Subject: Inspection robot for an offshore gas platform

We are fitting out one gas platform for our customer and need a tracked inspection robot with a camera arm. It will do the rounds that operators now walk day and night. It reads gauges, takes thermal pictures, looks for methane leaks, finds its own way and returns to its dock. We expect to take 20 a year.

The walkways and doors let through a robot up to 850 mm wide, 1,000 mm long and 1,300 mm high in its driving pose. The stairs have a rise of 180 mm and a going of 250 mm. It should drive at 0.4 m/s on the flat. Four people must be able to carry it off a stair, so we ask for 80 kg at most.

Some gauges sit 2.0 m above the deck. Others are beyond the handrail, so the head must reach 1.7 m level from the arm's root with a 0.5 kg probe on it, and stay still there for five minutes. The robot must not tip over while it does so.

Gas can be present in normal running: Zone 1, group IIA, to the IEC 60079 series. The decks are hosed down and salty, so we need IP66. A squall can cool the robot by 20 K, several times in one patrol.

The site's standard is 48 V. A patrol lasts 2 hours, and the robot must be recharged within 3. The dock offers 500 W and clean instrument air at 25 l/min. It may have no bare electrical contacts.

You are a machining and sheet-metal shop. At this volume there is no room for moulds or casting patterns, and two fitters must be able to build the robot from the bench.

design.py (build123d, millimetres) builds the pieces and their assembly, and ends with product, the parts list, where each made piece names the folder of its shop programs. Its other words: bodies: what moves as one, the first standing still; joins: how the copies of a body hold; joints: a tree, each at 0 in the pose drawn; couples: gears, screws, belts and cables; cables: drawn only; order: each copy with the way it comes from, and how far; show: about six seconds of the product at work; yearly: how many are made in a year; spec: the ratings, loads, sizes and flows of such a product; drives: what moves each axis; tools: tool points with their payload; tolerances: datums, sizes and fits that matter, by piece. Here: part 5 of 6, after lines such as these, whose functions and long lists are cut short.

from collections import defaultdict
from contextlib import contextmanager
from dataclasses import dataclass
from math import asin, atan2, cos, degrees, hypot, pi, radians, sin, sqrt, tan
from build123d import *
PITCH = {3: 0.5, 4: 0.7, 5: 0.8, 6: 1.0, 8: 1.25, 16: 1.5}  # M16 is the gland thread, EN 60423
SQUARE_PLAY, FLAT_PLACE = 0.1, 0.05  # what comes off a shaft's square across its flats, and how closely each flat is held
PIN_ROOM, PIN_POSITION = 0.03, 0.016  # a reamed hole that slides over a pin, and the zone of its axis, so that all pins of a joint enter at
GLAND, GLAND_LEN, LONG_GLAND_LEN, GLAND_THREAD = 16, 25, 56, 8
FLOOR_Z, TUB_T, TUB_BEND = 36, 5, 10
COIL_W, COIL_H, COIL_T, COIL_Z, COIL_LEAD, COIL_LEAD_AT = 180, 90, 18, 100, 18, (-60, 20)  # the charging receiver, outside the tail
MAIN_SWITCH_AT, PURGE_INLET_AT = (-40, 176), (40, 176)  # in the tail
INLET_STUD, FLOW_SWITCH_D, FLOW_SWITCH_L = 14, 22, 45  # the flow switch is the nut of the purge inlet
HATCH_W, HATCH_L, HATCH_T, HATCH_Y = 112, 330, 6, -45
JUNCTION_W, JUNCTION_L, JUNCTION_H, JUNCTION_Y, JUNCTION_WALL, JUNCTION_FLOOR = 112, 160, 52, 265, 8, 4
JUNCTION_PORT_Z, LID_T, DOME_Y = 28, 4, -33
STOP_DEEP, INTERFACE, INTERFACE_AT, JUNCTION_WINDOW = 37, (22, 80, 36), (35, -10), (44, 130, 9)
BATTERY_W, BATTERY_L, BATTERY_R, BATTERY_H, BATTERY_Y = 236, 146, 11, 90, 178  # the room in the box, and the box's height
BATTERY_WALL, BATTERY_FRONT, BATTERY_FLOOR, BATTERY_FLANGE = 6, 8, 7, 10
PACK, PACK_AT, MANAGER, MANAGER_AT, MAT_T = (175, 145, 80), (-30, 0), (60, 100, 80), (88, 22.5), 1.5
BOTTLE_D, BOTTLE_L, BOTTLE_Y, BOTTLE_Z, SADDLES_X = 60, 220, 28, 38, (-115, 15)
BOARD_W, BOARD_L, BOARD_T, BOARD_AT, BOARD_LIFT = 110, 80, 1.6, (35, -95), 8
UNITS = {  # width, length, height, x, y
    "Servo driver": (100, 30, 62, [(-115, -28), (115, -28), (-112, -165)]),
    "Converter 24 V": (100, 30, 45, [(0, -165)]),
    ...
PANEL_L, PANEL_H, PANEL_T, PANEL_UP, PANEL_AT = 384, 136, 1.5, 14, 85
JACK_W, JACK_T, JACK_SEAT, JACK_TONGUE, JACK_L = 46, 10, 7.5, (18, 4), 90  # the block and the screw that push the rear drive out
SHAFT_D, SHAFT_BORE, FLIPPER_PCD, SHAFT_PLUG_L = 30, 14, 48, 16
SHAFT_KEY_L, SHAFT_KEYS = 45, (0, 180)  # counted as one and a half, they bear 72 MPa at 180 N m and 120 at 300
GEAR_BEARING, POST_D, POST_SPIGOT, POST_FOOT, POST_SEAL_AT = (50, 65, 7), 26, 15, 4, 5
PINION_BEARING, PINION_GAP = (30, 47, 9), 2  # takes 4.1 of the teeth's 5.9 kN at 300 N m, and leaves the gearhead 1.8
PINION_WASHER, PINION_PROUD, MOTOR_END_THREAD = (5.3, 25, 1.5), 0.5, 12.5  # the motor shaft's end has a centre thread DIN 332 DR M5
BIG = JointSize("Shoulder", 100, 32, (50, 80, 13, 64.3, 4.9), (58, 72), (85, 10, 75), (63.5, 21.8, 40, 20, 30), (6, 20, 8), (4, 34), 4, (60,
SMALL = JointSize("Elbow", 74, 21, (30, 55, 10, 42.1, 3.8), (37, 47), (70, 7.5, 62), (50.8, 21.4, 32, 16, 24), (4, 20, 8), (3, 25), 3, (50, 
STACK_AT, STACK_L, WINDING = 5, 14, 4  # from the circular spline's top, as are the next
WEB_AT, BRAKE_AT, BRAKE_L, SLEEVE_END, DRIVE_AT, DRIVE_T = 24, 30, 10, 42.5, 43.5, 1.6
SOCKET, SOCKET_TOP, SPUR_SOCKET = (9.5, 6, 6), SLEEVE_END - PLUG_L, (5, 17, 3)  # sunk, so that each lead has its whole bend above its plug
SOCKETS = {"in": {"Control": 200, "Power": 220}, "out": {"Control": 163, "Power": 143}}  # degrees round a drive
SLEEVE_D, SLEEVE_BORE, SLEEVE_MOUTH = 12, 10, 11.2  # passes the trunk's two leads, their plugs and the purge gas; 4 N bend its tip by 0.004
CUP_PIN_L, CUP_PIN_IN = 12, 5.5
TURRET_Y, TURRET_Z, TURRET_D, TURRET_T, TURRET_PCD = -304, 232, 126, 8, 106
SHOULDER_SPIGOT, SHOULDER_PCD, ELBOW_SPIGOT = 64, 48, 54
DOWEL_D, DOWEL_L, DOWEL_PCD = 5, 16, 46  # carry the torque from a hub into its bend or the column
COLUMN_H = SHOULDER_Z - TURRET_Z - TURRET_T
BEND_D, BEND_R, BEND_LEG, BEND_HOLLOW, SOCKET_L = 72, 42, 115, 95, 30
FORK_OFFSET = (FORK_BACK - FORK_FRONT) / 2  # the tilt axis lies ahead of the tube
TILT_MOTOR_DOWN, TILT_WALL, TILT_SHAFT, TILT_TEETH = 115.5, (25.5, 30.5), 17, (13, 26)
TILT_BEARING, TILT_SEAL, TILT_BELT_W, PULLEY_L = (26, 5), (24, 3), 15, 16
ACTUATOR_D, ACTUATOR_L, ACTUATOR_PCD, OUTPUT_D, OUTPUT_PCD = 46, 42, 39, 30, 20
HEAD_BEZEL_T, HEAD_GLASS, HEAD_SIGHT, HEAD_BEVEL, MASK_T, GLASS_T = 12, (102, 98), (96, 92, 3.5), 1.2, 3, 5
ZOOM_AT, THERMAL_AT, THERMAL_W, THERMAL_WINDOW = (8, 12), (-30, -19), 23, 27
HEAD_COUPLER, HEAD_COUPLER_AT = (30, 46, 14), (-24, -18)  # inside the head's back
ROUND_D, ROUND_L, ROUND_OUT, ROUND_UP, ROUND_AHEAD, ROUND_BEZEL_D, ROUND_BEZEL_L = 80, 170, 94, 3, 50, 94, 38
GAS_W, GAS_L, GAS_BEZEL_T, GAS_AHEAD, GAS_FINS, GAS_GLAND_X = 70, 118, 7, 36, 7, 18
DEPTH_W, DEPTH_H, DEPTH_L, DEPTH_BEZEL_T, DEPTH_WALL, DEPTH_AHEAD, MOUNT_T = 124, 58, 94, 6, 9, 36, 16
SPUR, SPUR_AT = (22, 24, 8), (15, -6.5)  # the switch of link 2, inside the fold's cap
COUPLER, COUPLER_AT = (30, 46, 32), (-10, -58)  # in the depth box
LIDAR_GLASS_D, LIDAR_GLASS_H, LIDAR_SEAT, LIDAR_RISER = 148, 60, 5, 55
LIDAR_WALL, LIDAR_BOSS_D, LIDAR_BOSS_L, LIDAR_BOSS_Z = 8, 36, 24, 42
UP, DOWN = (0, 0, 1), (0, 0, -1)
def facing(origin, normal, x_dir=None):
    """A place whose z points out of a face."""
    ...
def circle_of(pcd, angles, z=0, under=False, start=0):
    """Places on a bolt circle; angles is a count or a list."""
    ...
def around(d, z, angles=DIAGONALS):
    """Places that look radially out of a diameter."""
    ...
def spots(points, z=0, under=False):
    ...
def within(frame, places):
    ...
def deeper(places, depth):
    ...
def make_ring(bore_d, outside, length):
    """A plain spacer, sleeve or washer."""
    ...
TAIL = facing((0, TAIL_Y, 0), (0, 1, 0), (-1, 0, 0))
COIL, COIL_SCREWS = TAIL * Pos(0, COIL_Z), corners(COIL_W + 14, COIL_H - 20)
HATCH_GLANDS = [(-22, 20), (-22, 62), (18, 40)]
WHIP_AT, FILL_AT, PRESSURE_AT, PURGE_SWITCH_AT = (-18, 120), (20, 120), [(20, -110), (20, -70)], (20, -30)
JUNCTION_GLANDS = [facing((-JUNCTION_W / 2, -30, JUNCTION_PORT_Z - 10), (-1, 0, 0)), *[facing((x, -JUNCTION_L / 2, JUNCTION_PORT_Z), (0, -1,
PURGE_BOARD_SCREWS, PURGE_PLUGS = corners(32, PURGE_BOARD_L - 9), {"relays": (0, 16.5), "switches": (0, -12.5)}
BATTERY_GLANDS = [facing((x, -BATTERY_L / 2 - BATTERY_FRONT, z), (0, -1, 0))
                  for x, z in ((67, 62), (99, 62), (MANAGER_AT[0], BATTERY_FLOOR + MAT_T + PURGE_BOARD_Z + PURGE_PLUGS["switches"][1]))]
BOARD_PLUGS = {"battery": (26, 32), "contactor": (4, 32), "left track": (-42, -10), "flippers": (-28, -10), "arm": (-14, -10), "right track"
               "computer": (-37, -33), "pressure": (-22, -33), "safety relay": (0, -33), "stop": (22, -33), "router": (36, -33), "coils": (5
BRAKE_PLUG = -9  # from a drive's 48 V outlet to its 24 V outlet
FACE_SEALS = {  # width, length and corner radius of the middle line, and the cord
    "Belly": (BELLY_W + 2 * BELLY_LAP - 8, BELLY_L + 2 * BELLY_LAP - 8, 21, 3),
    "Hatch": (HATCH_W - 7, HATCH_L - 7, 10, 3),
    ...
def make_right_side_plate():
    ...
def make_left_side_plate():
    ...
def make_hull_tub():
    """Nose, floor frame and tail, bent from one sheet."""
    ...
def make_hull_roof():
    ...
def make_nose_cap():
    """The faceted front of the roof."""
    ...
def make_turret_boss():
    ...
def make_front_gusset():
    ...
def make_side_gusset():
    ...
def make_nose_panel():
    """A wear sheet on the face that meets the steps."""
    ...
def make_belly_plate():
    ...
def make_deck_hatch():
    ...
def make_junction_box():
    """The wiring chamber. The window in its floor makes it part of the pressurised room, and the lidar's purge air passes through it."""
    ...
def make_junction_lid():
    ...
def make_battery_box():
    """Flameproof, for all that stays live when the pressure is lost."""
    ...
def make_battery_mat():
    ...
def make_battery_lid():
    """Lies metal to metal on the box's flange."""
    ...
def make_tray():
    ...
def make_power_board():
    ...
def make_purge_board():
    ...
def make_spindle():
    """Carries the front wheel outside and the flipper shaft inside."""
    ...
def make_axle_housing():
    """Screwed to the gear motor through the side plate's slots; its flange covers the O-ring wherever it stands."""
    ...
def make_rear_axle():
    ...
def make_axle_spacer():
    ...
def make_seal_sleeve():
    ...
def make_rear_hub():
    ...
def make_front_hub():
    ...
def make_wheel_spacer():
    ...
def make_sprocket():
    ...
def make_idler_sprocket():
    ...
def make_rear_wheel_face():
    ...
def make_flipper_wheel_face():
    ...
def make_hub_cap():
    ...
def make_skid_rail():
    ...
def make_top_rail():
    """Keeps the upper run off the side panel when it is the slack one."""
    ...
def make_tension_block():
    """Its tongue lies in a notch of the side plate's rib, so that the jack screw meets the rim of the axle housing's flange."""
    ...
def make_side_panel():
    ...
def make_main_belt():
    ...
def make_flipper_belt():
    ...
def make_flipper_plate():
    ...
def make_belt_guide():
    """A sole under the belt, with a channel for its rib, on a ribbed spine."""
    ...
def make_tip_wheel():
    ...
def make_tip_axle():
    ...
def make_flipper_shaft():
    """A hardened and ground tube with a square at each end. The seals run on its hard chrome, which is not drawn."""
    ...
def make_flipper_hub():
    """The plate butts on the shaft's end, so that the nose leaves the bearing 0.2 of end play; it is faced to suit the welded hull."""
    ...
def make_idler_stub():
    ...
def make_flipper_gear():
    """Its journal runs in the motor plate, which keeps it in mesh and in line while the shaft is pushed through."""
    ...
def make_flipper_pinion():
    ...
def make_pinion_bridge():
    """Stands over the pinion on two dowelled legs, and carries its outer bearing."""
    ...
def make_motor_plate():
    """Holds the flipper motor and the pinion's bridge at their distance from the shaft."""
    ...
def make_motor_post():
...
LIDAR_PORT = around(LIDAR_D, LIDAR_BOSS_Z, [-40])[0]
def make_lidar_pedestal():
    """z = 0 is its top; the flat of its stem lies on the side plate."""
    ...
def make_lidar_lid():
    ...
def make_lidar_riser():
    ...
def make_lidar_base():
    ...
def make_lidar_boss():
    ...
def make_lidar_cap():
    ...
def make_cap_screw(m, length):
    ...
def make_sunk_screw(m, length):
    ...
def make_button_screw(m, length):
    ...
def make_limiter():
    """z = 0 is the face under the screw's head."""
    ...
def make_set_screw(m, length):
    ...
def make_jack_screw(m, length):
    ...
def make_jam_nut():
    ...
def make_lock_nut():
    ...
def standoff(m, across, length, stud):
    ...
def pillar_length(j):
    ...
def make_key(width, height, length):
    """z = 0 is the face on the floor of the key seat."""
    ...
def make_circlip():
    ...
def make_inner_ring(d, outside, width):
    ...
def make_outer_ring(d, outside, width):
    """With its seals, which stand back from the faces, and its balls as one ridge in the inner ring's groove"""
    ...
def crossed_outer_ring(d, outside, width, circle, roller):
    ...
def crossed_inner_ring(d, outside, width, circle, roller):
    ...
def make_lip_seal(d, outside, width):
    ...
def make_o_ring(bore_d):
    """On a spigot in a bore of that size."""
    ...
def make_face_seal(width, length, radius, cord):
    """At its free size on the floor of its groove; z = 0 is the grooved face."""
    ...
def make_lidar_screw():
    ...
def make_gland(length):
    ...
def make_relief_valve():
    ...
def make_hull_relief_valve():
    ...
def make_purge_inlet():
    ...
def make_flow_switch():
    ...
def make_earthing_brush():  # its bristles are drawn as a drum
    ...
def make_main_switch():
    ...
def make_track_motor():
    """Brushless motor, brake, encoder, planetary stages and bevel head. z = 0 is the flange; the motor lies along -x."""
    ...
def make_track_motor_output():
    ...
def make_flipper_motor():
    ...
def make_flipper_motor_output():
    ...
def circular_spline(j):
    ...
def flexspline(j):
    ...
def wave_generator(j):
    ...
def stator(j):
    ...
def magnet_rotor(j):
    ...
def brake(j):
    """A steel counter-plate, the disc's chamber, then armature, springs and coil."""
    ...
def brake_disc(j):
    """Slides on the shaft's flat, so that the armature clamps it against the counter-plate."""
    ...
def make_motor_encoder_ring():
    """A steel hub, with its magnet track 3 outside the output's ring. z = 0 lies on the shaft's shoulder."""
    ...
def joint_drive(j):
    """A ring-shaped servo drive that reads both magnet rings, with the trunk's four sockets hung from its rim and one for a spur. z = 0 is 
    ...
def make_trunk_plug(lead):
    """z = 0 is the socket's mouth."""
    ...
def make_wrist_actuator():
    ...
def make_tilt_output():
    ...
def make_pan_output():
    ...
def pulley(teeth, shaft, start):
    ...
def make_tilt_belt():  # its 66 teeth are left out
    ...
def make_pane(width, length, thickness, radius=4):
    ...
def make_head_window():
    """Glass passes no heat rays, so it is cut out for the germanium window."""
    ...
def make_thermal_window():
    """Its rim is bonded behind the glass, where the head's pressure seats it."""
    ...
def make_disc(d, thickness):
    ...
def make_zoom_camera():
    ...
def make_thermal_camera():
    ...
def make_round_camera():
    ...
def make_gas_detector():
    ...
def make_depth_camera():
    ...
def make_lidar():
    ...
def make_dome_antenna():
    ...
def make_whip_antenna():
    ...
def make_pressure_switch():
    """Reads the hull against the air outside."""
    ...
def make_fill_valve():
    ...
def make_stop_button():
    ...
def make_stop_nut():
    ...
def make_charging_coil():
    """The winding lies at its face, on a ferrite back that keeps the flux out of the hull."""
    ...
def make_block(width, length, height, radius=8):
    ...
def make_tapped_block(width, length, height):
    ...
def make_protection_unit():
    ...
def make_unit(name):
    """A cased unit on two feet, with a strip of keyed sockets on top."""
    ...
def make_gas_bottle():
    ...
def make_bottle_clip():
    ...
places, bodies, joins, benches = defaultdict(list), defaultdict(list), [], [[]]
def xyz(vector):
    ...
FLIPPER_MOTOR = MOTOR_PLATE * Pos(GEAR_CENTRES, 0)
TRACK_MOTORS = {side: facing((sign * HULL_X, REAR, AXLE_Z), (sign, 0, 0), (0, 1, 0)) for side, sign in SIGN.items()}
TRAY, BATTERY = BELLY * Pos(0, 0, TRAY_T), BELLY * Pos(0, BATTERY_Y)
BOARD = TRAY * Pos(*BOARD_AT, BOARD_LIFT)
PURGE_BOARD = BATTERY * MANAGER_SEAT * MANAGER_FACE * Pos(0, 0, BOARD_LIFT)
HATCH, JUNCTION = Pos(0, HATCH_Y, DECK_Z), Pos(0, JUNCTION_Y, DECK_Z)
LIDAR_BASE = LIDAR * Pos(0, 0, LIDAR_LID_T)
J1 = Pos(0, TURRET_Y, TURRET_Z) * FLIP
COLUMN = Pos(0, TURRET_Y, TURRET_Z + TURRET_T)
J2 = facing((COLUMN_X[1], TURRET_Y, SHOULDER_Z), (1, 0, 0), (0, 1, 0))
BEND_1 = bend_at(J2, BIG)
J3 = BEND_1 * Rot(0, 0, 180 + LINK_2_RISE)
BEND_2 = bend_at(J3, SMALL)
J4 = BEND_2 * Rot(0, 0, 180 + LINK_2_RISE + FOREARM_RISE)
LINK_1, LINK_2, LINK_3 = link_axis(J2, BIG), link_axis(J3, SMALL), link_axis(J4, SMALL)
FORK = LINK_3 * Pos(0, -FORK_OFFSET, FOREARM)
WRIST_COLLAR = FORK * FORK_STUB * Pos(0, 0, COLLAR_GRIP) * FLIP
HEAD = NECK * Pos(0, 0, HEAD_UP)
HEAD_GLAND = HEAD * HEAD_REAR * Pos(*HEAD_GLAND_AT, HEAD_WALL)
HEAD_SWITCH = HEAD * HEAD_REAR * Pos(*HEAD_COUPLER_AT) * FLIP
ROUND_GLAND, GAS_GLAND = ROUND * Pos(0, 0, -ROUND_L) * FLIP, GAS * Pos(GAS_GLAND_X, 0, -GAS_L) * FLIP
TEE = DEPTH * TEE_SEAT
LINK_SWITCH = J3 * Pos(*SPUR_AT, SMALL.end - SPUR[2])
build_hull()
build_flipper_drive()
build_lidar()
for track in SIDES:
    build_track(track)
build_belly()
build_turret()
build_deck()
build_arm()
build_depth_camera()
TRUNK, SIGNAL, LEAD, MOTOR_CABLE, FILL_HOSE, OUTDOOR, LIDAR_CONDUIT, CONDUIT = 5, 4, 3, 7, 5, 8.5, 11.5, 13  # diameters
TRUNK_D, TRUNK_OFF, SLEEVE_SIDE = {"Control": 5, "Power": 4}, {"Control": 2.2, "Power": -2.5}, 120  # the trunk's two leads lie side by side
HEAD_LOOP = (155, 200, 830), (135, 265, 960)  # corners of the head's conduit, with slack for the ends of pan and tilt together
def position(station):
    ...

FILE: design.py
def cable(d, *stations, bend=4, finish="black rubber"):
    """A cable from corner to corner, bent at up to so many diameters. A body's name stands before the corners that it carries."""
    points, on = [], "hull"
    for station in stations:
        if isinstance(station, str):
            on = station
        else:
            points.append((on, position(station)))
    legs = [b - a for (_, a), (_, b) in zip(points, points[1:])]
    halves = [0, *[radians(a.get_angle(b)) / 2 for a, b in zip(legs, legs[1:])], 0]
    through = [(*points[0], legs[0])]
    for k, (body, corner) in enumerate(points[1:-1], 1):
        coming, going, half = legs[k - 1].normalized(), legs[k].normalized(), halves[k]
        if half < 0.001:
            through.append((body, corner, going))
            continue
        radius = min(bend * d / sin(min(2 * half, pi / 2)), *[legs[k + min(n, 0)].length / (tan(half) + tan(halves[k + n])) for n in (-1, 1)])
        start = corner - coming * radius * tan(half)
        through += [(body, start, coming)] * ((start - through[-1][1]).length > 0.5)
        through += [(body, corner + (going - coming).normalized() * radius * (1 / cos(half) - 1), coming + going), (body, corner + going * radius * tan(half), going)]
    through += [(*points[-1], legs[-1])] * ((points[-1][1] - through[-1][1]).length > 0.5)
    return {"d": d, "finish": finish, "through": [[body, xyz(at), xyz(heading.normalized())] for body, at, heading in through]}


def along(frame, *heights):
    return [frame * Pos(0, 0, z) for z in heights]


def beside(start, *stations):
    """The corners of a lead that keeps beside a way, from its own start beside the way's."""
    points = [position(station) for station in stations]
    legs = [(b - a).normalized() for a, b in zip(points, points[1:])]
    found = [position(start)]
    for corner, coming, going in zip(points[1:], legs, [*legs[1:], legs[-1]]):
        found.append(found[-1] + coming * (corner - found[-1]).dot(coming + going) / coming.dot(coming + going))
    return found


def socket(unit, x=0, copy=0):
    """A place on a unit's strip of sockets."""
    return TRAY * Pos(*UNITS[unit][3][copy], UNITS[unit][2]) * Pos(x, 0)


def plug(name):
    return BOARD * Pos(*BOARD_PLUGS[name], BOARD_T)


def brake_plug(name):
    return plug(name) * Pos(0, BRAKE_PLUG)


def riser(at, z):
    """From a socket straight up or down to the level at which the cable crosses the hull."""
    return [at, (at.position.X, at.position.Y, z)]


def arch(d, start, end, z, **how):
    return cable(d, *riser(start, z), *riser(end, z)[::-1], **how)


def hull_cables():
    manager = BATTERY * Pos(0, MANAGER_AT[1] - MANAGER[1] / 2 + BATTERY_L / 2 + BATTERY_FRONT)
    supply, charge = ([manager * gland, BATTERY * gland * Pos(0, 0, 50)] for gland in BATTERY_GLANDS[:2])
    pack, coil = BATTERY * Pos(PACK_AT[0] + PACK[0] / 2, MANAGER_AT[1] - MANAGER[1] / 2 - 28, 80), COIL * Pos(*COIL_LEAD_AT, -TUB_T - 6)
    regulator = TRAY * facing((SADDLES_X[0] - 30 + BOTTLE_L, BOTTLE_Y, BOTTLE_Z), (1, 0, 0), UP)
    hose = {"finish": "blue plastic"}
    found = [
        cable(8, pack, pack * Pos(28, 0), pack * Pos(28, 28)),
        cable(8, supply[0], *riser(supply[1], 170), *riser(plug("battery"), 170)[::-1], finish="red rubber"),
        cable(6, coil, *riser(coil * Pos(0, 0, -28), 168), *riser(charge[1], 168)[::-1], charge[0]),
        arch(6, plug("contactor") * Pos(4, 0), socket("Contactor", 13, 1) * Pos(0, 4), 126, finish="red rubber"), arch(6, plug("contactor") * Pos(-4, 0), socket("Contactor", -13, 0), 126, finish="red rubber"),
        arch(6, socket("Contactor", 12, 0), socket("Contactor", -12, 1), 116, finish="red rubber"),
        arch(LEAD, plug("coils") * Pos(0, -3), socket("Contactor", 0, 0), 133), arch(LEAD, plug("coils") * Pos(0, 3), socket("Contactor", 0, 1), 104),
        arch(6, plug("safety relay"), socket("Safety relay", 20), 152),
        *[arch(LEAD, brake_plug(name), socket("Servo driver", 33, k), z) for k, (name, z) in enumerate((("left track", 128), ("right track", 148), ("flippers", 128)))],
        arch(TRUNK, plug("arm"), socket("Arm terminal", 32), 160), arch(LEAD, brake_plug("arm"), socket("Arm terminal", 22), 134),
        arch(SIGNAL, socket("Router", -14), socket("Arm terminal", 12), 150), arch(LEAD, socket("Computer", -2), socket("Arm terminal", 2), 124),
        arch(6, plug("left track"), socket("Servo driver", 26, 0), 134), arch(6, plug("right track"), socket("Servo driver", 26, 1), 140), arch(6, plug("flippers"), socket("Servo driver", 26, 2), 142),
        arch(TRUNK, plug("24 V"), socket("Converter 24 V", 24), 110), arch(TRUNK, plug("12 V"), socket("Converter 12 V"), 110),
        arch(SIGNAL, plug("computer"), socket("Computer", 48), 112), arch(SIGNAL, plug("router"), socket("Router", 14) * Pos(0, -3), 98),
        arch(LEAD, socket("Computer", 24), socket("Purge valve", 8), 156), arch(LEAD, socket("Computer", 12), regulator * Pos(15, 0, -5), 152),
        arch(SIGNAL, socket("Computer", 36), socket("Router", -20), 120),
        arch(SIGNAL, socket("Computer", -44), socket("Servo driver", -26, 0), 122), arch(SIGNAL, socket("Computer", -32), socket("Servo driver", -26, 2), 122),
        arch(SIGNAL, socket("Servo driver", 13, 0), socket("Servo driver", -13, 1), 146),
        cable(MOTOR_CABLE, FLIPPER_MOTOR * Pos(36, 0, -179), *riser(FLIPPER_MOTOR * Pos(64, 0, -179), 168), *riser(socket("Servo driver", 0, 2), 168)[::-1], finish="orange rubber"),
        cable(SIGNAL, regulator, *riser(regulator * Pos(0, 0, 15), 116), *riser(socket("Purge valve", -8), 116)[::-1], **hose),
        arch(FILL_HOSE, regulator * Pos(15, 0, -12), HATCH * Pos(*FILL_AT, HATCH_T - 16), 150, **hose)]
    for k, motor in enumerate((TRACK_MOTORS["left"], TRACK_MOTORS["right"])):
        found.append(cable(MOTOR_CABLE, motor * Pos(-216, 0, -80), *riser(motor * Pos(-216, 0, -104), 180), *riser(socket("Servo driver", 0, k), 180)[::-1], finish="orange rubber"))
    for at, x, z in zip(PRESSURE_AT, (-1, 4), (176, 184)):
        switch, start = HATCH * Pos(*at, HATCH_T - 24), plug("pressure") * Pos(x, 0)
        found.append(cable(LEAD, *riser(start, z - 24), *riser(switch, z)[::-1]))
    return found


def interlock_cables():
    """From the purge board to the relays, and its intrinsically safe loops through the five switches."""
    front, rear, purge = within(HATCH, spots([*PRESSURE_AT, PURGE_SWITCH_AT], HATCH_T - 19))
    relays, switches = within(PURGE_BOARD, spots(PURGE_PLUGS.values(), BOARD_T))
    clear, key = BATTERY * BATTERY_GLANDS[2] * Pos(0, 0, GLAND_LEN + 17), TAIL * Pos(*MAIN_SWITCH_AT, -26)
    safe = {"finish": "light blue plastic"}
    return [
        cable(LEAD, *along(relays, 0, 22), *along(relays * Pos(0, 20), 22, -BOARD_LIFT - BOARD_T)),
        cable(TRUNK, switches, clear, *riser(Pos(-40, 0) * clear, purge.position.Z), purge * Pos(28, 0), purge * Pos(6.5, 0), bend=3.4, **safe),
        *[cable(SIGNAL, start * Pos(0, -6.5), end * Pos(0, 6.5), **safe) for start, end in ((purge, rear), (rear, front))],
        cable(LEAD, front * Pos(6.5, 0), front * Pos(45, 0), key * Pos(-25, 20, -110), *along(key, -30, 0), **safe),
        cable(LEAD, key * Pos(6.5, 0, 4), TAIL * Pos(*PURGE_INLET_AT, -22) * Pos(-FLOW_SWITCH_D / 2, 0), **safe)]


def deck_cables():
    """Three service loops lie on the roof between the hatch and the wiring chamber."""
    side, aerial, stop, data = within(JUNCTION, JUNCTION_GLANDS)
    first, second, third = within(HATCH, spots(HATCH_GLANDS, HATCH_T))
    lidar, dome = LIDAR_BASE * LIDAR_PORT, JUNCTION * Pos(0, DOME_Y, JUNCTION_H + LID_T - GLAND_THREAD)
    to_lidar = [*along(lidar, LIDAR_BOSS_L + GLAND_LEN, 86), (-93, 164, 291), (-159, 176, 258), *along(side, 85, GLAND_LEN)]
    return [
        cable(TRUNK, *riser(socket("Router", 4), 192), *riser(first, 192)[::-1], *along(first, GLAND_LEN, 56), (-112, -90, 268), (-122, -190, 236), (-142, -125, 195), (-132, 10, 199), *along(aerial, 70, GLAND_LEN, -GLAND_THREAD, -25),
              *riser(dome, aerial.position.Z)[::-1], bend=9),
        cable(MOTOR_CABLE, *riser(socket("Router", -6), 184), (70, second.position.Y, 184), *riser(second, 184)[::-1], *along(second, GLAND_LEN, 60), (-100, -20, 270), (-150, 40, 200), (-70, 112, 226), *along(data, 66, GLAND_LEN, INTERFACE[1] / 2 - INTERFACE_AT[1] - JUNCTION_L / 2), bend=7),
        cable(MOTOR_CABLE, *riser(plug("stop"), 178), *riser(third, 178)[::-1], *along(third, GLAND_LEN, 62), (4, 70, 285), *along(stop, 62, GLAND_LEN, STOP_DEEP - JUNCTION_L), bend=7),
        cable(LIDAR_CONDUIT, *to_lidar, bend=49 / LIDAR_CONDUIT),
        cable(TRUNK, *along(lidar, -34), *to_lidar, *along(side, INTERFACE[0] / 2 - INTERFACE_AT[0] - JUNCTION_W / 2), bend=49 / TRUNK),
        arch(LEAD, socket("Router", 20), HATCH * Pos(*WHIP_AT, HATCH_T - GLAND_THREAD), 162)]


def trunk_plug(j, frame, pair, lead):
    return frame * circle_of(2 * j.loop, [SOCKETS[pair][lead]], j.top + SLEEVE_END)[0]


def under_cap(j, start, end):
    """The two corners of a loop over a drive."""
    rise = Pos(0, 0, min((end.position - start.position).length, j.loop) / 2)
    return [start * rise, end * rise]


def through_joint(j, frame, lead, body, *before):
    """Beside the way before it, in through the sleeve, and back in a half circle to its plug, which that body carries."""
    side, end = frame * Rot(0, 0, SLEEVE_SIDE) * Pos(TRUNK_OFF[lead], 0, j.top), trunk_plug(j, frame, "in", lead)
    return [*beside(side, *along(frame, j.top, 0), *before[::-1])[::-1], body, *under_cap(j, side * Pos(0, 0, SLEEVE_END), end), end]


def into_link(j, frame, lead, body):
    """From its plug over and down the gap round the motor, into the stub, and in three slack turns along the tube."""
    offset, middle, _, end = j.stub
    angle, over, phase = {"Control": (86, 16, 90), "Power": (96, 10.5, 270)}[lead]
    start, down, low = trunk_plug(j, frame, "out", lead), frame * Rot(0, 0, angle) * Pos(j.loop, 0), middle - j.way / 2 + over
    return [body, start, *under_cap(j, start, down * Pos(0, 0, j.top + SLEEVE_END)), down * Pos(0, 0, low), frame * Pos(end + 10, j.loop, low),
            *[frame * Pos(end + 70 + 16 * k, offset, middle) * Rot(phase + 90 * k, 0, 0) * Pos(0, 22) for k in range(13)]]


def trunk_cables(lead, to_head):
    """One of the trunk's two leads, length by length from the arm terminal to the head. Only the control loom calls at the coupler in the depth box."""
    d, off, control = TRUNK_D[lead], TRUNK_OFF[lead], lead == "Control"
    mount, tee = COLUMN * COLUMN_FACE, TEE * Pos(COUPLER[0] / 2, 0, DEPTH_H / 2 - DEPTH_WALL)
    crown, terminal = TURRET_Z - BIG.top - SLEEVE_END - BIG.loop / 2, socket("Arm terminal", -30)
    inlet, actuator = trunk_plug(BIG, J1, "out", lead), FORK * Pos(0, FORK_OFFSET, -TILT_MOTOR_DOWN - ACTUATOR_D / 2)
    service_loop = [(0, TURRET_Y, crown), (0, -346, crown), (130, -346, crown), (130, -330, 66), (-180, -330, 66), (-180, terminal.position.Y, 66), (-180, terminal.position.Y, 120), *riser(terminal, 120)[::-1]]
    twist = [J1 * Rot(0, 0, 30 * k - 90) * Pos(off, 0, 30 * k) for k in range(4)]
    up_column = [*beside(twist[-1], twist[-1] * Pos(-off, 0), *service_loop)[:0:-1], "turret", *twist[::-1], COLUMN * Pos(0, off, -1), COLUMN * Pos(-7, off, 18), COLUMN * Pos(-7, off, COLUMN_H + min(off, 0))]
    shoulder = through_joint(BIG, J2, lead, "link 1")
    column = [[*up_column, mount * Pos(-5.5, 0, 16), mount * Pos(-5.5, 0, 34), tee * Pos(12, 8), tee * Pos(0, 8)],
              ["turret", tee * Pos(0, -4), tee * Pos(12, -4), mount * Pos(4, 0, 34), mount * Pos(4, 3, -8), *shoulder]] if control else [[*up_column, *shoulder]]
    into_head = [actuator, *along(WRIST_COLLAR * HEAD_PORT, -HEAD_PORT_R, -GLAND_THREAD), *to_head, *along(HEAD_GLAND, -GLAND_THREAD, -44), *along(HEAD_SWITCH * Pos(6, 12), 39, HEAD_COUPLER[2])]
    into_head = beside(actuator * Pos(off, 0), *into_head)
    return [
        cable(d, *riser(socket("Arm terminal", off - 14), 157), *riser(Pos(4 * off - 52, 0, -17) * inlet, 157)[::-1], *along(inlet, 17, 0)),
        *[cable(d, *stations, bend=3.7) for stations in column],
        *[cable(d, *into_link(j, start, lead, link), *through_joint(SMALL, end, lead, after, bend * Pos(-BEND_R, 0, -BEND_R), bend * Pos(0, 0, -BEND_R)), bend=30 / d)
          for j, start, link, bend, end, after in ((BIG, J2, "link 1", BEND_1, J3, "link 2"), (SMALL, J3, "link 2", BEND_2, J4, "link 3"))],
        cable(d, *into_link(SMALL, J4, lead, "link 3"), *along(actuator * Pos(5 * off, 0), -60, 0), bend=6),
        cable(d, "link 3", *into_head[:6], "head", *into_head[6:], bend=136 / d)]

def arm_cables():
    face, fold_port, round_port, outlets = HEAD * HEAD_FACE, J3 * FOLD_PORT, LINK_2 * ROUND_PORT, HEAD_SWITCH * Pos(0, 0, HEAD_COUPLER[2])
    to_head = [*along(WRIST_COLLAR * HEAD_PORT, GLAND_LEN, 62), *HEAD_LOOP, *along(HEAD_GLAND, 66, GLAND_LEN)]
    to_gas = [*along(fold_port, GLAND_LEN, 52), *along(GAS_GLAND, LONG_GLAND_LEN + 30, LONG_GLAND_LEN)]
    to_round = [*along(round_port, GLAND_LEN, 68), (-27, -102, 340), (-42, -20, 372), (-42, 100, 370), (-36, 190, 366), *along(ROUND_GLAND, 62, GLAND_LEN)]
    ports = LINK_SWITCH * Pos(-SPUR_AT[0], SPUR[1] / 2, SPUR[2] / 2)

    def spur(port, x, y, z):
        """From the switch in the fold's cap, across and down."""
        return ["link 2", ports * Pos(port, 0), J3 * Pos(x, y, SMALL.end - SPUR[2] / 2), J3 * Pos(x, y, z)]

    found = [
        *[length for lead in TRUNK_D for length in trunk_cables(lead, to_head)],
        cable(LEAD, "turret", TEE * Pos(-COUPLER[0] / 2, 0, 18), TEE * Pos(-COUPLER[0] / 2 - 14, 0, 18), TEE * Pos(-COUPLER[0] / 2 - 14, COUPLER_AT[1] + 28, 18)),
        cable(LEAD, *spur(7, *SPUR_SOCKET[:2], SMALL.top + DRIVE_AT + DRIVE_T + SPUR_SOCKET[2])),
        cable(CONDUIT, "link 3", *to_head[:3], "head", *to_head[3:], bend=136 / CONDUIT),
        cable(TRUNK, "head", *along(outlets * Pos(-6, 18), 0, 20), *along(HEAD * around(ACTUATOR_D, 22, [60])[0], 24, 0)),
        cable(SIGNAL, "head", *along(outlets * Pos(8, -18), 0, 14), *along(face * Pos(*ZOOM_AT), -99, -85)),
        cable(LEAD, "head", *along(outlets * Pos(-4, 0), 0, 38), *along(face * Pos(*THERMAL_AT), -95, -28)),
        cable(OUTDOOR, "link 2", *to_gas, bend=68 / OUTDOOR),
        cable(LEAD, *spur(11, 18, 25, 80), J3 * Pos(18, 25, 73.5), *along(fold_port, -3), *to_gas, *along(GAS_GLAND, 80 - GAS_L), bend=68 / LEAD),
        cable(OUTDOOR, "link 2", *to_round, bend=102 / OUTDOOR),
        cable(LEAD, *spur(23, 23, 21.5, 70), J3 * Pos(23, 21.5, 60), J3 * Pos(90, 23, 60), *along(LINK_2, 130), *along(round_port, -34, -GLAND_THREAD), *to_round, *along(ROUND_GLAND, 90 - ROUND_L), bend=102 / LEAD)]
    for j, frame, body in ((BIG, J1, "hull"), (BIG, J2, "link 1"), (SMALL, J3, "link 2"), (SMALL, J4, "link 3")):
        found.append(cable(LEAD, body, *along(frame * Pos(-j.lead, 0, j.top), STACK_AT + STACK_L + WINDING, DRIVE_AT), finish="orange rubber"))
        found.append(cable(1.5, body, *along(frame * Pos(j.lead, 0, j.top), BRAKE_AT + BRAKE_L, DRIVE_AT), finish="red rubber"))
    return found


# Rails
#   Each cable holds both leads of its circuit, but for the three single cores through the contactors.
#   48 V, 40 A: 20 Ah pack > protection unit (fuse, two relays) > 2 x 4 mm2 FEP > power board. The charging coil, 9 A, feeds that unit outside its relays, when the computer asks the dock.
#   48 V, 0.25 A, always live, and only inside the flameproof battery box: the purge board and the coils of those relays.
#   5 V, 6 mA at most, intrinsically safe behind that board's fuse, Zener diodes and resistors: the light blue loops through key, pressure, purge and flow switches.
#   48 V drives, 40 A: power board > two contactors in series > power board, with a fuse for each track (15 A), the flippers (10 A) and the arm (10 A).
#   48 V, 7.5 A, ahead of the contactors: both converters, and the board's timers and relays. 12 V, 5 A: computer, router, and from its PoE port the lidar's interface (1.5 A).
#   24 V, 4 A: the safety relay, and through a 2 A fuse the arm's switches, cameras and gas detector, which stay on in a stop.
#   From that rail the trunk coupler makes 12 V for the depth camera, and the head coupler 5 V for the thermal camera.
#   24 V brakes, 2.5 A, through the safety relay: a lead from the board to each servo driver and the arm, for the brake and the safe torque off input.
# Drives and data
#   Track and flipper motors, with their brakes and encoders: a servo driver each, one orange hybrid cable each; CAN from the computer.
#   Turret, shoulder, fold and elbow: the ring drive in each joint reads both encoder rings and has the phase and brake leads.
#   The arm terminal gathers 48 V, both 24 V rails, CAN from the computer and single-pair Ethernet from the router, for the turret's drive and the trunk.
#   The trunk runs on from drive to drive, through the tilt actuator to the head coupler, which feeds the pan actuator and both cameras. It is two leads:
#   a power pair of two loose 1.5 mm2 ETFE cores, 2 thick, on 15 A plugs, in which the fuse's 10 A are 6.7 A/mm2 and 2.6 W/m;
#   and a control loom in a braided sleeve, 3 x 0.5 mm2 for the 24 V rails and two screened pairs, on 4 A plugs.
#   The pair is threaded first; the loom's flat plug then passes its two cores in a sleeve. A plug is 15 long, and turns from the stub into the gap round the motor.
#   Both are gripped only at their plugs, and bear 360 degrees a metre: the turret twists 1 m by 170 degrees, the shoulder 0.25 m by 90, fold and elbow 0.7 m by 85.
#   Ethernet goes from point to point: router > trunk coupler (depth camera) > link coupler (gas detector, round camera) > head coupler (zoom and thermal cameras).
# Start and stop
#   Each of the purge board's two channels holds one of the protection unit's relays. Its timer runs only while the key, its own 200 Pa switch, the flow switch
#   and the purge switch are all closed, starts afresh when one opens, and after 12 minutes closes its relay. From then on key and 200 Pa switch alone hold it.
#   Key off, or under 200 Pa, the battery is cut off and both timers are cleared: pressure that comes back does not bring power back, only a new purge does.
#   Each channel of the safety relay runs through the stop button, a 200 Pa switch's other pole and the board's watchdog relay, which the computer's pulses hold.
#   When one opens, both contactors and the brake rail drop, and stay off until the operator's reset; that precharges the drives, and passes both mirror contacts.
# Gas
#   Hull, wiring chamber, lidar, arm, head and the arm's sensor housings are one pressurised room of 47 l (IEC 60079-2), joined by the cable sleeves and four conduits.
#   Purge, with the key on: the dock blows 25 l/min through purge inlet and flow switch, and out of the relief valves at the five far ends, which open at 2 kPa.
#   Their orifices share out the flow, and the purge switch, 2.3 kPa, proves that it reaches them. The least flow of 22 l/min gives 264 l, 5.6 times the room.
#   On patrol: fill valve > DN2 hose for 400 bar > bottle, 200 bar > regulator, 2 bar > hose for 10 bar > purge valve, whose diaphragm opens under 1 kPa. None of this needs power.
#   The restrictors in the bottle's neck and the fill valve hold a burst hose or regulator to 3.3 g/s each, which the hull's relief valve lets out at under 5 kPa.
#   The bottle's 80 l make up for 25 coolings of 20 K; the computer reads bottle and hull, and goes home at 30 bar. Hoses and conduits stand among the cables
# Static charge
#   Arm and hull > side plates > earthing brushes > conductive main belts > deck. The flipper belts drain through their sprockets.
cables = hull_cables() + interlock_cables() + deck_cables() + arm_cables()


# ================================================================ pieces and product
def copies(piece, shape):
    return [at * shape for at in places[piece]]


def made(folder, material, finish):
    return {"folder": folder, "material": material, "finish": finish}


def bought(name, material, finish, grams=None, **more):
    return {"bought": name, "material": material, "finish": finish, **({"grams": grams} if grams else {}), **more}


def tapped(holes, m, depth):
    return [{"male": False, "d": m, "pitch": PITCH[m], "from": xyz(hole.position), "to": xyz(end.position)} for hole, end in zip(holes, deeper(holes, depth))]


def stud(m, length):
    return [{"male": True, "d": m, "pitch": PITCH[m], "from": [0, 0, 0], "to": [0, 0, -length]}]


def pin_holes(places, depth):
    """Reamed holes held in position, each named by a point that far under its place."""
    return [{"at": xyz(at.position), "position": PIN_POSITION} for at in deeper(places, depth)]


def square_flats(across, *heights):
    return [{"at": xyz(at.position), "place": FLAT_PLACE} for z in heights for at in circle_of(across - SQUARE_PLAY, 4, z)]


def self_sealing(head, m, length):
    return bought(f"self-sealing {head} screw M{m}x{length}, with an FKM ring under its head", STAINLESS, "stainless steel", threads=stud(m, length))


# Stainless screws are class A4-80. All acetal is a static-dissipative grade.
ALU, SHEET, STAINLESS, ACETAL = "aluminium 6061-T6", "aluminium 5052-H32", "stainless steel 316", "acetal (POM)"
SILVER, BLACK, GOLD = "aluminium", "#161616 paint", "#b59a3e paint"
TRACK_MOTOR = "brushless right-angle gear motor 48 V 400 W, planetary and bevel 60 to 1, 60 N m, peak 120, 50 rpm, hollow output 20, with spring brake and encoder"
FLIPPER_GEAR_MOTOR = "brushless planetary gear motor 48 V 200 W, 200 to 1, 65 N m, peak 110, 15 rpm, with spring brake and absolute encoder"
TILT_ACTUATOR = "strain wave servo actuator 48 V 30 W, 100 to 1, 5 N m, peak 11, sealed, shaft output, with drive, pin brake, two encoders and loop-through sockets"
PAN_ACTUATOR = "strain wave servo actuator 48 V 30 W, 100 to 1, 5 N m, peak 11, sealed, flange output with face O-ring, with drive, pin brake and two encoders"
SHOULDER_REDUCER = "strain wave reducer, high-torque cup set 25 with D-bore input and pinned boss, 160 to 1, 87 N m, peak 229, emergency stop 408"
ELBOW_REDUCER = "strain wave reducer, high-torque cup set 20 with D-bore input and pinned boss, 160 to 1, 52 N m, peak 120, emergency stop 191"
SHOULDER_MOTOR = "frameless servo motor kit 48 V 200 W, stack 60 x 14, bore 33, 0.7 N m, peak 2"
ELBOW_MOTOR = "frameless servo motor kit 48 V 150 W, stack 50 x 14, bore 26, 0.42 N m, peak 1.2"
STOP_BUTTON = "sealed emergency stop button for walls to 8 mm, M22, 40 mm head, 2 NC"

if __name__ == "__main__":
    assembly = Compound(children=[
        *copies("Right side plate", make_right_side_plate()),  # Right side plate
        *copies("Left side plate", make_left_side_plate()),  # Left side plate
        *copies("Nose cap", make_nose_cap()),  # Nose cap
        *copies("Turret boss", make_turret_boss()),  # Turret boss
        *copies("Front gusset", make_front_gusset()),  # Front gusset
        *copies("Side gusset", make_side_gusset()),  # Side gusset
        *copies("Deck hatch", make_deck_hatch()),  # Deck hatch
        *copies("Junction box", make_junction_box()),  # Junction box
        *copies("Junction lid", make_junction_lid()),  # Junction lid
        *copies("Battery box", make_battery_box()),  # Battery box
        *copies("Battery lid", make_battery_lid()),  # Battery lid
        *copies("Tray", make_tray()),  # Tray
        *copies("Belly plate", make_belly_plate()),  # Belly plate
        *copies("Hull tub", make_hull_tub()),  # Hull tub
        *copies("Hull roof", make_hull_roof()),  # Hull roof
        *copies("Hood", make_hood()),  # Hood
        *copies("Cheek cover", make_cheek_cover()),  # Cheek cover
        *copies("Nose panel", make_nose_panel()),  # Nose panel
        *copies("Battery mat", make_battery_mat()),  # Battery mat
        *copies("Power board", make_power_board()),  # Power board
        *copies("Spindle", make_spindle()),  # Spindle
        *copies("Axle housing", make_axle_housing()),  # Axle housing
        *copies("Tension block", make_tension_block()),  # Tension block
        *copies("Flipper plate", make_flipper_plate()),  # Flipper plate
        *copies("Flipper hub", make_flipper_hub()),  # Flipper hub
        *copies("Motor plate", make_motor_plate()),  # Motor plate
        *copies("Motor post", make_motor_post()),  # Motor post
        *copies("Rear hub", make_rear_hub()),  # Rear hub
        *copies("Front hub", make_front_hub()),  # Front hub
        *copies("Wheel spacer", make_wheel_spacer()),  # Wheel spacer
        *copies("Idler sprocket", make_idler_sprocket()),  # Idler sprocket
        *copies("Sensor clamp", make_sensor_clamp()),  # Sensor clamp
        *copies("Clamp strap", make_clamp_strap()),  # Clamp strap
        *copies("Rear axle", make_rear_axle()),  # Rear axle
        *copies("Axle spacer", make_axle_spacer()),  # Axle spacer
        *copies("Seal sleeve", make_seal_sleeve()),  # Seal sleeve
        *copies("Hub cap", make_hub_cap()),  # Hub cap
        *copies("Tip axle", make_tip_axle()),  # Tip axle
        *copies("Idler stub", make_idler_stub()),  # Idler stub
        *copies("Tilt shaft", make_tilt_shaft()),  # Tilt shaft
        *copies("Flipper shaft", make_flipper_shaft()),  # Flipper shaft
        *copies("Rear wheel face", make_rear_wheel_face()),  # Rear wheel face
        *copies("Flipper wheel face", make_flipper_wheel_face()),  # Flipper wheel face
        *copies("Skid rail", make_skid_rail()),  # Skid rail
        *copies("Sprocket", make_sprocket()),  # Sprocket
        *copies("Top rail", make_top_rail()),  # Top rail
        *copies("Tip wheel", make_tip_wheel()),  # Tip wheel
        *copies("Side panel", make_side_panel()),  # Side panel
        *copies("Belt guide", make_belt_guide()),  # Belt guide
        *copies("Flipper gear", make_flipper_gear()),  # Flipper gear
        *copies("Flipper pinion", make_flipper_pinion()),  # Flipper pinion
        *copies("Turret hub", make_turret_hub()),  # Turret hub
        *copies("Shoulder hub", make_shoulder_hub()),  # Shoulder hub
        *copies("Elbow hub", make_elbow_hub()),  # Elbow hub
        *copies("Turret ring", make_turret_ring()),  # Turret ring
        *copies("Shoulder ring", make_shoulder_ring()),  # Shoulder ring
        *copies("Elbow ring", make_elbow_ring()),  # Elbow ring
        *copies("Turret housing", make_turret_housing()),  # Turret housing
        *copies("Shoulder housing", make_shoulder_housing()),  # Shoulder housing
        *copies("Fold housing", make_fold_housing()),  # Fold housing
        *copies("Elbow housing", make_elbow_housing()),  # Elbow housing
        *copies("Shoulder cap", make_shoulder_cap()),  # Shoulder cap
        *copies("Elbow cap", make_elbow_cap()),  # Elbow cap
        *copies("Shoulder gasket", make_shoulder_gasket()),  # Shoulder gasket
        *copies("Elbow gasket", make_elbow_gasket()),  # Elbow gasket
        *copies("Shoulder motor carrier", make_shoulder_motor_carrier()),  # Shoulder motor carrier
        *copies("Elbow motor carrier", make_elbow_motor_carrier()),  # Elbow motor carrier
        *copies("Shoulder cable sleeve", make_shoulder_cable_sleeve()),  # Shoulder cable sleeve
        *copies("Elbow cable sleeve", make_elbow_cable_sleeve()),  # Elbow cable sleeve
        *copies("Shoulder bearing washer", make_shoulder_bearing_washer()),  # Shoulder bearing washer
        *copies("Elbow bearing washer", make_elbow_bearing_washer()),  # Elbow bearing washer
        *copies("Shoulder cup clamp", make_shoulder_cup_clamp()),  # Shoulder cup clamp
        *copies("Elbow cup clamp", make_elbow_cup_clamp()),  # Elbow cup clamp
        *copies("Shoulder rotor shaft", make_shoulder_rotor_shaft()),  # Shoulder rotor shaft
        *copies("Elbow rotor shaft", make_elbow_rotor_shaft()),  # Elbow rotor shaft
        *copies("Column", make_column()),  # Column
        *copies("Bend", make_bend()),  # Bend
        *copies("Link collar", make_link_collar()),  # Link collar
        *copies("Forearm collar", make_forearm_collar()),  # Forearm collar
        *copies("Wrist collar", make_wrist_collar()),  # Wrist collar
        *copies("Cable boss", make_cable_boss()),  # Cable boss
        *copies("Lower tube", make_lower_tube()),  # Lower tube
        *copies("Middle tube", make_middle_tube()),  # Middle tube
        *copies("Forearm tube", make_forearm_tube()),  # Forearm tube
        *copies("Fork", make_fork()),  # Fork
        *copies("Tilt barrel", make_tilt_barrel()),  # Tilt barrel
        *copies("Neck", make_neck()),  # Neck
        *copies("Neck flange", make_neck_flange()),  # Neck flange
        *copies("Head box", make_head_box()),  # Head box
        *copies("Head bezel", make_head_bezel()),  # Head bezel
        *copies("Head back", make_head_back()),  # Head back
        *copies("Head mask", make_head_mask()),  # Head mask
        *copies("Round barrel", make_round_barrel()),  # Round barrel
        *copies("Round bezel", make_round_bezel()),  # Round bezel
        *copies("Gas box", make_gas_box()),  # Gas box
        *copies("Gas bezel", make_gas_bezel()),  # Gas bezel
        *copies("Depth box", make_depth_box()),  # Depth box
        *copies("Depth bezel", make_depth_bezel()),  # Depth bezel
        *copies("Camera mount", make_camera_mount()),  # Camera mount
        *copies("Lidar pedestal", make_lidar_pedestal()),  # Lidar pedestal
        *copies("Lidar lid", make_lidar_lid()),  # Lidar lid
        *copies("Lidar riser", make_lidar_riser()),  # Lidar riser
        *copies("Lidar base", make_lidar_base()),  # Lidar base
        *copies("Lidar boss", make_lidar_boss()),  # Lidar boss
        *copies("Lidar cap", make_lidar_cap()),  # Lidar cap
        *copies("Pinion bridge", make_pinion_bridge()),  # Pinion bridge
        *copies("Window cushion", make_window_cushion()),  # Window cushion
        *copies("Purge board", make_purge_board()),  # Purge board
        *copies("Main belt", make_main_belt()),  # Main belt
        *copies("Flipper belt", make_flipper_belt()),  # Flipper belt
        *copies("Tilt belt", make_tilt_belt()),  # Tilt belt
        *copies("Tilt pulley", pulley(TILT_TEETH[1], TILT_SHAFT, 0)),  # Tilt pulley
        *copies("Motor pulley", pulley(TILT_TEETH[0], 10, 0.5)),  # Motor pulley
        *copies("Track gear motor", make_track_motor()),  # Track gear motor
        *copies("Track gear motor output", make_track_motor_output()),  # Track gear motor output
        *copies("Flipper gear motor", make_flipper_motor()),  # Flipper gear motor
        *copies("Flipper gear motor output", make_flipper_motor_output()),  # Flipper gear motor output
        *copies("Tilt actuator", make_wrist_actuator()),  # Tilt actuator
        *copies("Tilt actuator output", make_tilt_output()),  # Tilt actuator output
        *copies("Pan actuator", make_wrist_actuator()),  # Pan actuator
        *copies("Pan actuator output", make_pan_output()),  # Pan actuator output
        *copies("Shoulder circular spline", circular_spline(BIG)),  # Shoulder circular spline
        *copies("Shoulder flexspline", flexspline(BIG)),  # Shoulder flexspline
        *copies("Shoulder wave generator", wave_generator(BIG)),  # Shoulder wave generator
        *copies("Shoulder motor stator", stator(BIG)),  # Shoulder motor stator
        *copies("Shoulder motor rotor", magnet_rotor(BIG)),  # Shoulder motor rotor
        *copies("Shoulder crossed roller inner ring", crossed_inner_ring(*BIG.bearing)),  # Shoulder crossed roller inner ring
        *copies("Shoulder crossed roller outer ring", crossed_outer_ring(*BIG.bearing)),  # Shoulder crossed roller outer ring
        *copies("Shoulder seal", make_lip_seal(*BIG.seal, 4)),  # Shoulder seal
        *copies("Shoulder brake", brake(BIG)),  # Shoulder brake
        *copies("Shoulder brake disc", brake_disc(BIG)),  # Shoulder brake disc
        *copies("Shoulder servo drive", joint_drive(BIG)),  # Shoulder servo drive
        *copies("Shoulder cap pillar", standoff(3, 5.5, pillar_length(BIG), 20)),  # Shoulder cap pillar
        *copies("Shoulder O-ring", make_o_ring(BIG.spline[0])),  # Shoulder O-ring
        *copies("Elbow circular spline", circular_spline(SMALL)),  # Elbow circular spline
        *copies("Elbow flexspline", flexspline(SMALL)),  # Elbow flexspline
        *copies("Elbow wave generator", wave_generator(SMALL)),  # Elbow wave generator
        *copies("Elbow motor stator", stator(SMALL)),  # Elbow motor stator
        *copies("Elbow motor rotor", magnet_rotor(SMALL)),  # Elbow motor rotor
        *copies("Elbow crossed roller inner ring", crossed_inner_ring(*SMALL.bearing)),  # Elbow crossed roller inner ring
        *copies("Elbow crossed roller outer ring", crossed_outer_ring(*SMALL.bearing)),  # Elbow crossed roller outer ring
        *copies("Elbow seal", make_lip_seal(*SMALL.seal, 4)),  # Elbow seal
        *copies("Elbow brake", brake(SMALL)),  # Elbow brake
        *copies("Elbow brake disc", brake_disc(SMALL)),  # Elbow brake disc
        *copies("Elbow servo drive", joint_drive(SMALL)),  # Elbow servo drive
        *copies("Elbow cap pillar", standoff(3, 5.5, pillar_length(SMALL), 20)),  # Elbow cap pillar
        *copies("Elbow O-ring", make_o_ring(SMALL.spline[0])),  # Elbow O-ring
        *copies("Bearing 6205 inner ring", make_inner_ring(25, 52, 15)),  # Bearing 6205 inner ring
        *copies("Bearing 6205 outer ring", make_outer_ring(25, 52, 15)),  # Bearing 6205 outer ring
        *copies("Bearing 6805 inner ring", make_inner_ring(25, 37, 7)),  # Bearing 6805 inner ring
        *copies("Bearing 6805 outer ring", make_outer_ring(25, 37, 7)),  # Bearing 6805 outer ring
        *copies("Bearing 6803 inner ring", make_inner_ring(17, 26, 5)),  # Bearing 6803 inner ring
        *copies("Bearing 6803 outer ring", make_outer_ring(17, 26, 5)),  # Bearing 6803 outer ring
        *copies("Bearing 6701 inner ring", make_inner_ring(12, 18, 4)),  # Bearing 6701 inner ring
        *copies("Bearing 6701 outer ring", make_outer_ring(12, 18, 4)),  # Bearing 6701 outer ring
        *copies("Bearing 6806 inner ring", make_inner_ring(30, 42, 7)),  # Bearing 6806 inner ring
        *copies("Bearing 6806 outer ring", make_outer_ring(30, 42, 7)),  # Bearing 6806 outer ring
        *copies("Bearing 6906 inner ring", make_inner_ring(*PINION_BEARING)),  # Bearing 6906 inner ring
        *copies("Bearing 6906 outer ring", make_outer_ring(*PINION_BEARING)),  # Bearing 6906 outer ring
        *copies("Bearing 6810 inner ring", make_inner_ring(50, 65, 7)),  # Bearing 6810 inner ring
        *copies("Bearing 6810 outer ring", make_outer_ring(50, 65, 7)),  # Bearing 6810 outer ring
        *copies("Axle seal", make_lip_seal(30, 52.1, 7)),  # Axle seal
        *copies("Shaft seal", make_lip_seal(SHAFT_D, 40, 7)),  # Shaft seal
        *copies("Tilt seal", make_lip_seal(TILT_SHAFT, *TILT_SEAL)),  # Tilt seal
        *copies("Motor encoder ring", make_motor_encoder_ring()),  # Motor encoder ring
        *copies("Output encoder ring", make_ring(SLEEVE_D, 20, 2)),  # Output encoder ring
        *copies("Key 8x7x45", make_key(8, 7, SHAFT_KEY_L)),  # Key 8x7x45
        *copies("Key 6x6x40", make_key(6, 6, 40)),  # Key 6x6x40
        *copies("Circlip", make_circlip()),  # Circlip
        *copies("Jam nut", make_jam_nut()),  # Jam nut
        *copies("Lock nut", make_lock_nut()),  # Lock nut
        *copies("Panel standoff", standoff(5, 10, PANEL_AT, 7.5)),  # Panel standoff
        *copies("Board standoff", standoff(3, 5.5, BOARD_LIFT, 4.5)),  # Board standoff
        *copies("Link coupler", make_block(*SPUR, 3)),  # Link coupler
        *copies("Trunk coupler", make_tapped_block(*COUPLER)),  # Trunk coupler
        *copies("Head coupler", make_tapped_block(*HEAD_COUPLER)),  # Head coupler
        *copies("Control plug", make_trunk_plug("Control")),  # Control plug
        *copies("Power plug", make_trunk_plug("Power")),  # Power plug
        *copies("Gland", make_gland(GLAND_LEN)),  # Gland
        *copies("Conduit fitting", make_gland(GLAND_LEN)),  # Conduit fitting
        *copies("Long conduit fitting", make_gland(LONG_GLAND_LEN)),  # Long conduit fitting
        *copies("Head window", make_head_window()),  # Head window
        *copies("Thermal window", make_thermal_window()),  # Thermal window
        *copies("Depth window", make_pane(104, 40, 4)),  # Depth window
        *copies("Gas window", make_disc(56, GLASS_T)),  # Gas window
        *copies("Round window", make_disc(60, GLASS_T)),  # Round window
        *copies("Lidar glass", make_ring(LIDAR_GLASS_D - 8, LIDAR_GLASS_D, LIDAR_GLASS_H)),  # Lidar glass
        *copies("Zoom camera", make_zoom_camera()),  # Zoom camera
        *copies("Thermal camera", make_thermal_camera()),  # Thermal camera
        *copies("Round camera", make_round_camera()),  # Round camera
        *copies("Gas detector", make_gas_detector()),  # Gas detector
        *copies("Depth camera", make_depth_camera()),  # Depth camera
        *copies("Lidar", make_lidar()),  # Lidar
        *copies("Lidar screw", make_lidar_screw()),  # Lidar screw
        *copies("Dowel pin", make_disc(DOWEL_D, DOWEL_L)),  # Dowel pin
        *copies("Shoulder cup pin", make_disc(BIG.cup_pins[0], CUP_PIN_L)),  # Shoulder cup pin
        *copies("Elbow cup pin", make_disc(SMALL.cup_pins[0], CUP_PIN_L)),  # Elbow cup pin
        *copies("Compression limiter", make_limiter()),  # Compression limiter
        *copies("Shaft plug", make_ring(8, GLAND, SHAFT_PLUG_L)),  # Shaft plug
        *copies("Large washer", make_ring(6.4, 18, 1.6)),  # Large washer
        *copies("Pinion washer", make_ring(*PINION_WASHER)),  # Pinion washer
        *copies("Turret O-ring", make_o_ring(BIG.barrel)),  # Turret O-ring
        *copies("Round O-ring", make_o_ring(ROUND_D - 2)),  # Round O-ring
        *copies("Shoulder hub O-ring", make_o_ring(SHOULDER_SPIGOT)),  # Shoulder hub O-ring
        *copies("Elbow hub O-ring", make_o_ring(ELBOW_SPIGOT)),  # Elbow hub O-ring
        *copies("Post O-ring", make_o_ring(POST_SPIGOT)),  # Post O-ring
        *copies("Belly O-ring", make_face_seal(*FACE_SEALS["Belly"])),  # Belly O-ring
        *copies("Hatch O-ring", make_face_seal(*FACE_SEALS["Hatch"])),  # Hatch O-ring
        *copies("Cartridge O-ring", make_face_seal(*FACE_SEALS["Cartridge"])),  # Cartridge O-ring
        *copies("Rear drive O-ring", make_face_seal(*FACE_SEALS["Rear drive"])),  # Rear drive O-ring
        *copies("Junction O-ring", make_face_seal(*FACE_SEALS["Junction"])),  # Junction O-ring
        *copies("Head front O-ring", make_face_seal(*FACE_SEALS["Head front"])),  # Head front O-ring
        *copies("Head back O-ring", make_face_seal(*FACE_SEALS["Head back"])),  # Head back O-ring
        *copies("Gas box O-ring", make_face_seal(*FACE_SEALS["Gas box"])),  # Gas box O-ring
        *copies("Depth box O-ring", make_face_seal(*FACE_SEALS["Depth box"])),  # Depth box O-ring
        *copies("Lidar O-ring", make_face_seal(*FACE_SEALS["Lidar"])),  # Lidar O-ring
        *copies("Dome antenna", make_dome_antenna()),  # Dome antenna
        *copies("Whip antenna", make_whip_antenna()),  # Whip antenna
        *copies("Pressure switch", make_pressure_switch()),  # Pressure switch
        *copies("Purge switch", make_pressure_switch()),  # Purge switch
        *copies("Flow switch", make_flow_switch()),  # Flow switch
        *copies("Fill valve", make_fill_valve()),  # Fill valve
        *copies("Purge inlet", make_purge_inlet()),  # Purge inlet
        *copies("Relief valve", make_relief_valve()),  # Relief valve
        *copies("Hull relief valve", make_hull_relief_valve()),  # Hull relief valve
        *copies("Earthing brush", make_earthing_brush()),  # Earthing brush
        *copies("Main switch", make_main_switch()),  # Main switch
        *copies("Stop button", make_stop_button()),  # Stop button
        *copies("Stop button nut", make_stop_nut()),  # Stop button nut
        *copies("Lidar interface", make_tapped_block(*INTERFACE)),  # Lidar interface
        *copies("Charging coil", make_charging_coil()),  # Charging coil
        *copies("Battery pack", make_block(*PACK, 11)),  # Battery pack
        *copies("Protection unit", make_protection_unit()),  # Protection unit
        *copies("Servo driver", make_unit("Servo driver")),  # Servo driver
        *copies("Converter 24 V", make_unit("Converter 24 V")),  # Converter 24 V
        *copies("Converter 12 V", make_unit("Converter 12 V")),  # Converter 12 V
        *copies("Computer", make_unit("Computer")),  # Computer
        *copies("Router", make_unit("Router")),  # Router
        *copies("Contactor", make_unit("Contactor")),  # Contactor
        *copies("Safety relay", make_unit("Safety relay")),  # Safety relay
        *copies("Arm terminal", make_unit("Arm terminal")),  # Arm terminal
        *copies("Purge valve", make_unit("Purge valve")),  # Purge valve
        *copies("Gas bottle", make_gas_bottle()),  # Gas bottle
        *copies("Bottle clip", make_bottle_clip()),  # Bottle clip
        *copies("Alloy screw M3x40", make_cap_screw(3, 40)),  # Alloy screw M3x40
        *copies("Alloy screw M4x20", make_cap_screw(4, 20)),  # Alloy screw M4x20
        *copies("Alloy screw M6x20", make_cap_screw(6, 20)),  # Alloy screw M6x20
        *copies("Black screw M3x12", make_cap_screw(3, 12)),  # Black screw M3x12
        *copies("Black screw M5x10", make_cap_screw(5, 10)),  # Black screw M5x10
        *copies("Button screw M3x6", make_button_screw(3, 6)),  # Button screw M3x6
        *copies("Button screw M3x8", make_button_screw(3, 8)),  # Button screw M3x8
        *copies("Button screw M4x8", make_button_screw(4, 8)),  # Button screw M4x8
        *copies("Button screw M5x10", make_button_screw(5, 10)),  # Button screw M5x10

        *copies("Button screw M5x12", make_button_screw(5, 12)),  # Button screw M5x12
        *copies("Button screw M8x60", make_button_screw(8, 60)),  # Button screw M8x60
        *copies("Cap screw M3x10", make_cap_screw(3, 10)),  # Cap screw M3x10
        *copies("Cap screw M3x12", make_cap_screw(3, 12)),  # Cap screw M3x12
        *copies("Cap screw M3x20", make_cap_screw(3, 20)),  # Cap screw M3x20
        *copies("Cap screw M4x10", make_cap_screw(4, 10)),  # Cap screw M4x10
        *copies("Cap screw M4x12", make_cap_screw(4, 12)),  # Cap screw M4x12
        *copies("Cap screw M4x16", make_cap_screw(4, 16)),  # Cap screw M4x16
        *copies("Cap screw M4x20", make_cap_screw(4, 20)),  # Cap screw M4x20
        *copies("Cap screw M5x16", make_cap_screw(5, 16)),  # Cap screw M5x16
        *copies("Cap screw M5x20", make_cap_screw(5, 20)),  # Cap screw M5x20
        *copies("Cap screw M5x25", make_cap_screw(5, 25)),  # Cap screw M5x25
        *copies("Cap screw M5x55", make_cap_screw(5, 55)),  # Cap screw M5x55
        *copies("Cap screw M6x14", make_cap_screw(6, 14)),  # Cap screw M6x14
        *copies("Cap screw M6x20", make_cap_screw(6, 20)),  # Cap screw M6x20
        *copies("Cap screw M6x25", make_cap_screw(6, 25)),  # Cap screw M6x25
        *copies("Cap screw M6x40", make_cap_screw(6, 40)),  # Cap screw M6x40
        *copies("Jack screw M6x90", make_jack_screw(6, JACK_L)),  # Jack screw M6x90
        *copies("Set screw M6x10", make_set_screw(6, 10)),  # Set screw M6x10
        *copies("Sunk screw M3x8", make_sunk_screw(3, 8)),  # Sunk screw M3x8
        *copies("Sunk screw M3x10", make_sunk_screw(3, 10)),  # Sunk screw M3x10
        *copies("Sunk screw M3x12", make_sunk_screw(3, 12)),  # Sunk screw M3x12
        *copies("Sunk screw M4x8", make_sunk_screw(4, 8)),  # Sunk screw M4x8
        *copies("Sunk screw M4x12", make_sunk_screw(4, 12)),  # Sunk screw M4x12
        *copies("Sunk screw M4x16", make_sunk_screw(4, 16)),  # Sunk screw M4x16
        *copies("Sunk screw M5x20", make_sunk_screw(5, 20)),  # Sunk screw M5x20
        *copies("Sunk screw M5x25", make_sunk_screw(5, 25)),  # Sunk screw M5x25
        *copies("Sunk screw M6x20", make_sunk_screw(6, 20)),  # Sunk screw M6x20
        *copies("Sunk screw M8x20", make_sunk_screw(8, 20)),  # Sunk screw M8x20
        *copies("Sunk screw M8x30", make_sunk_screw(8, 30)),  # Sunk screw M8x30
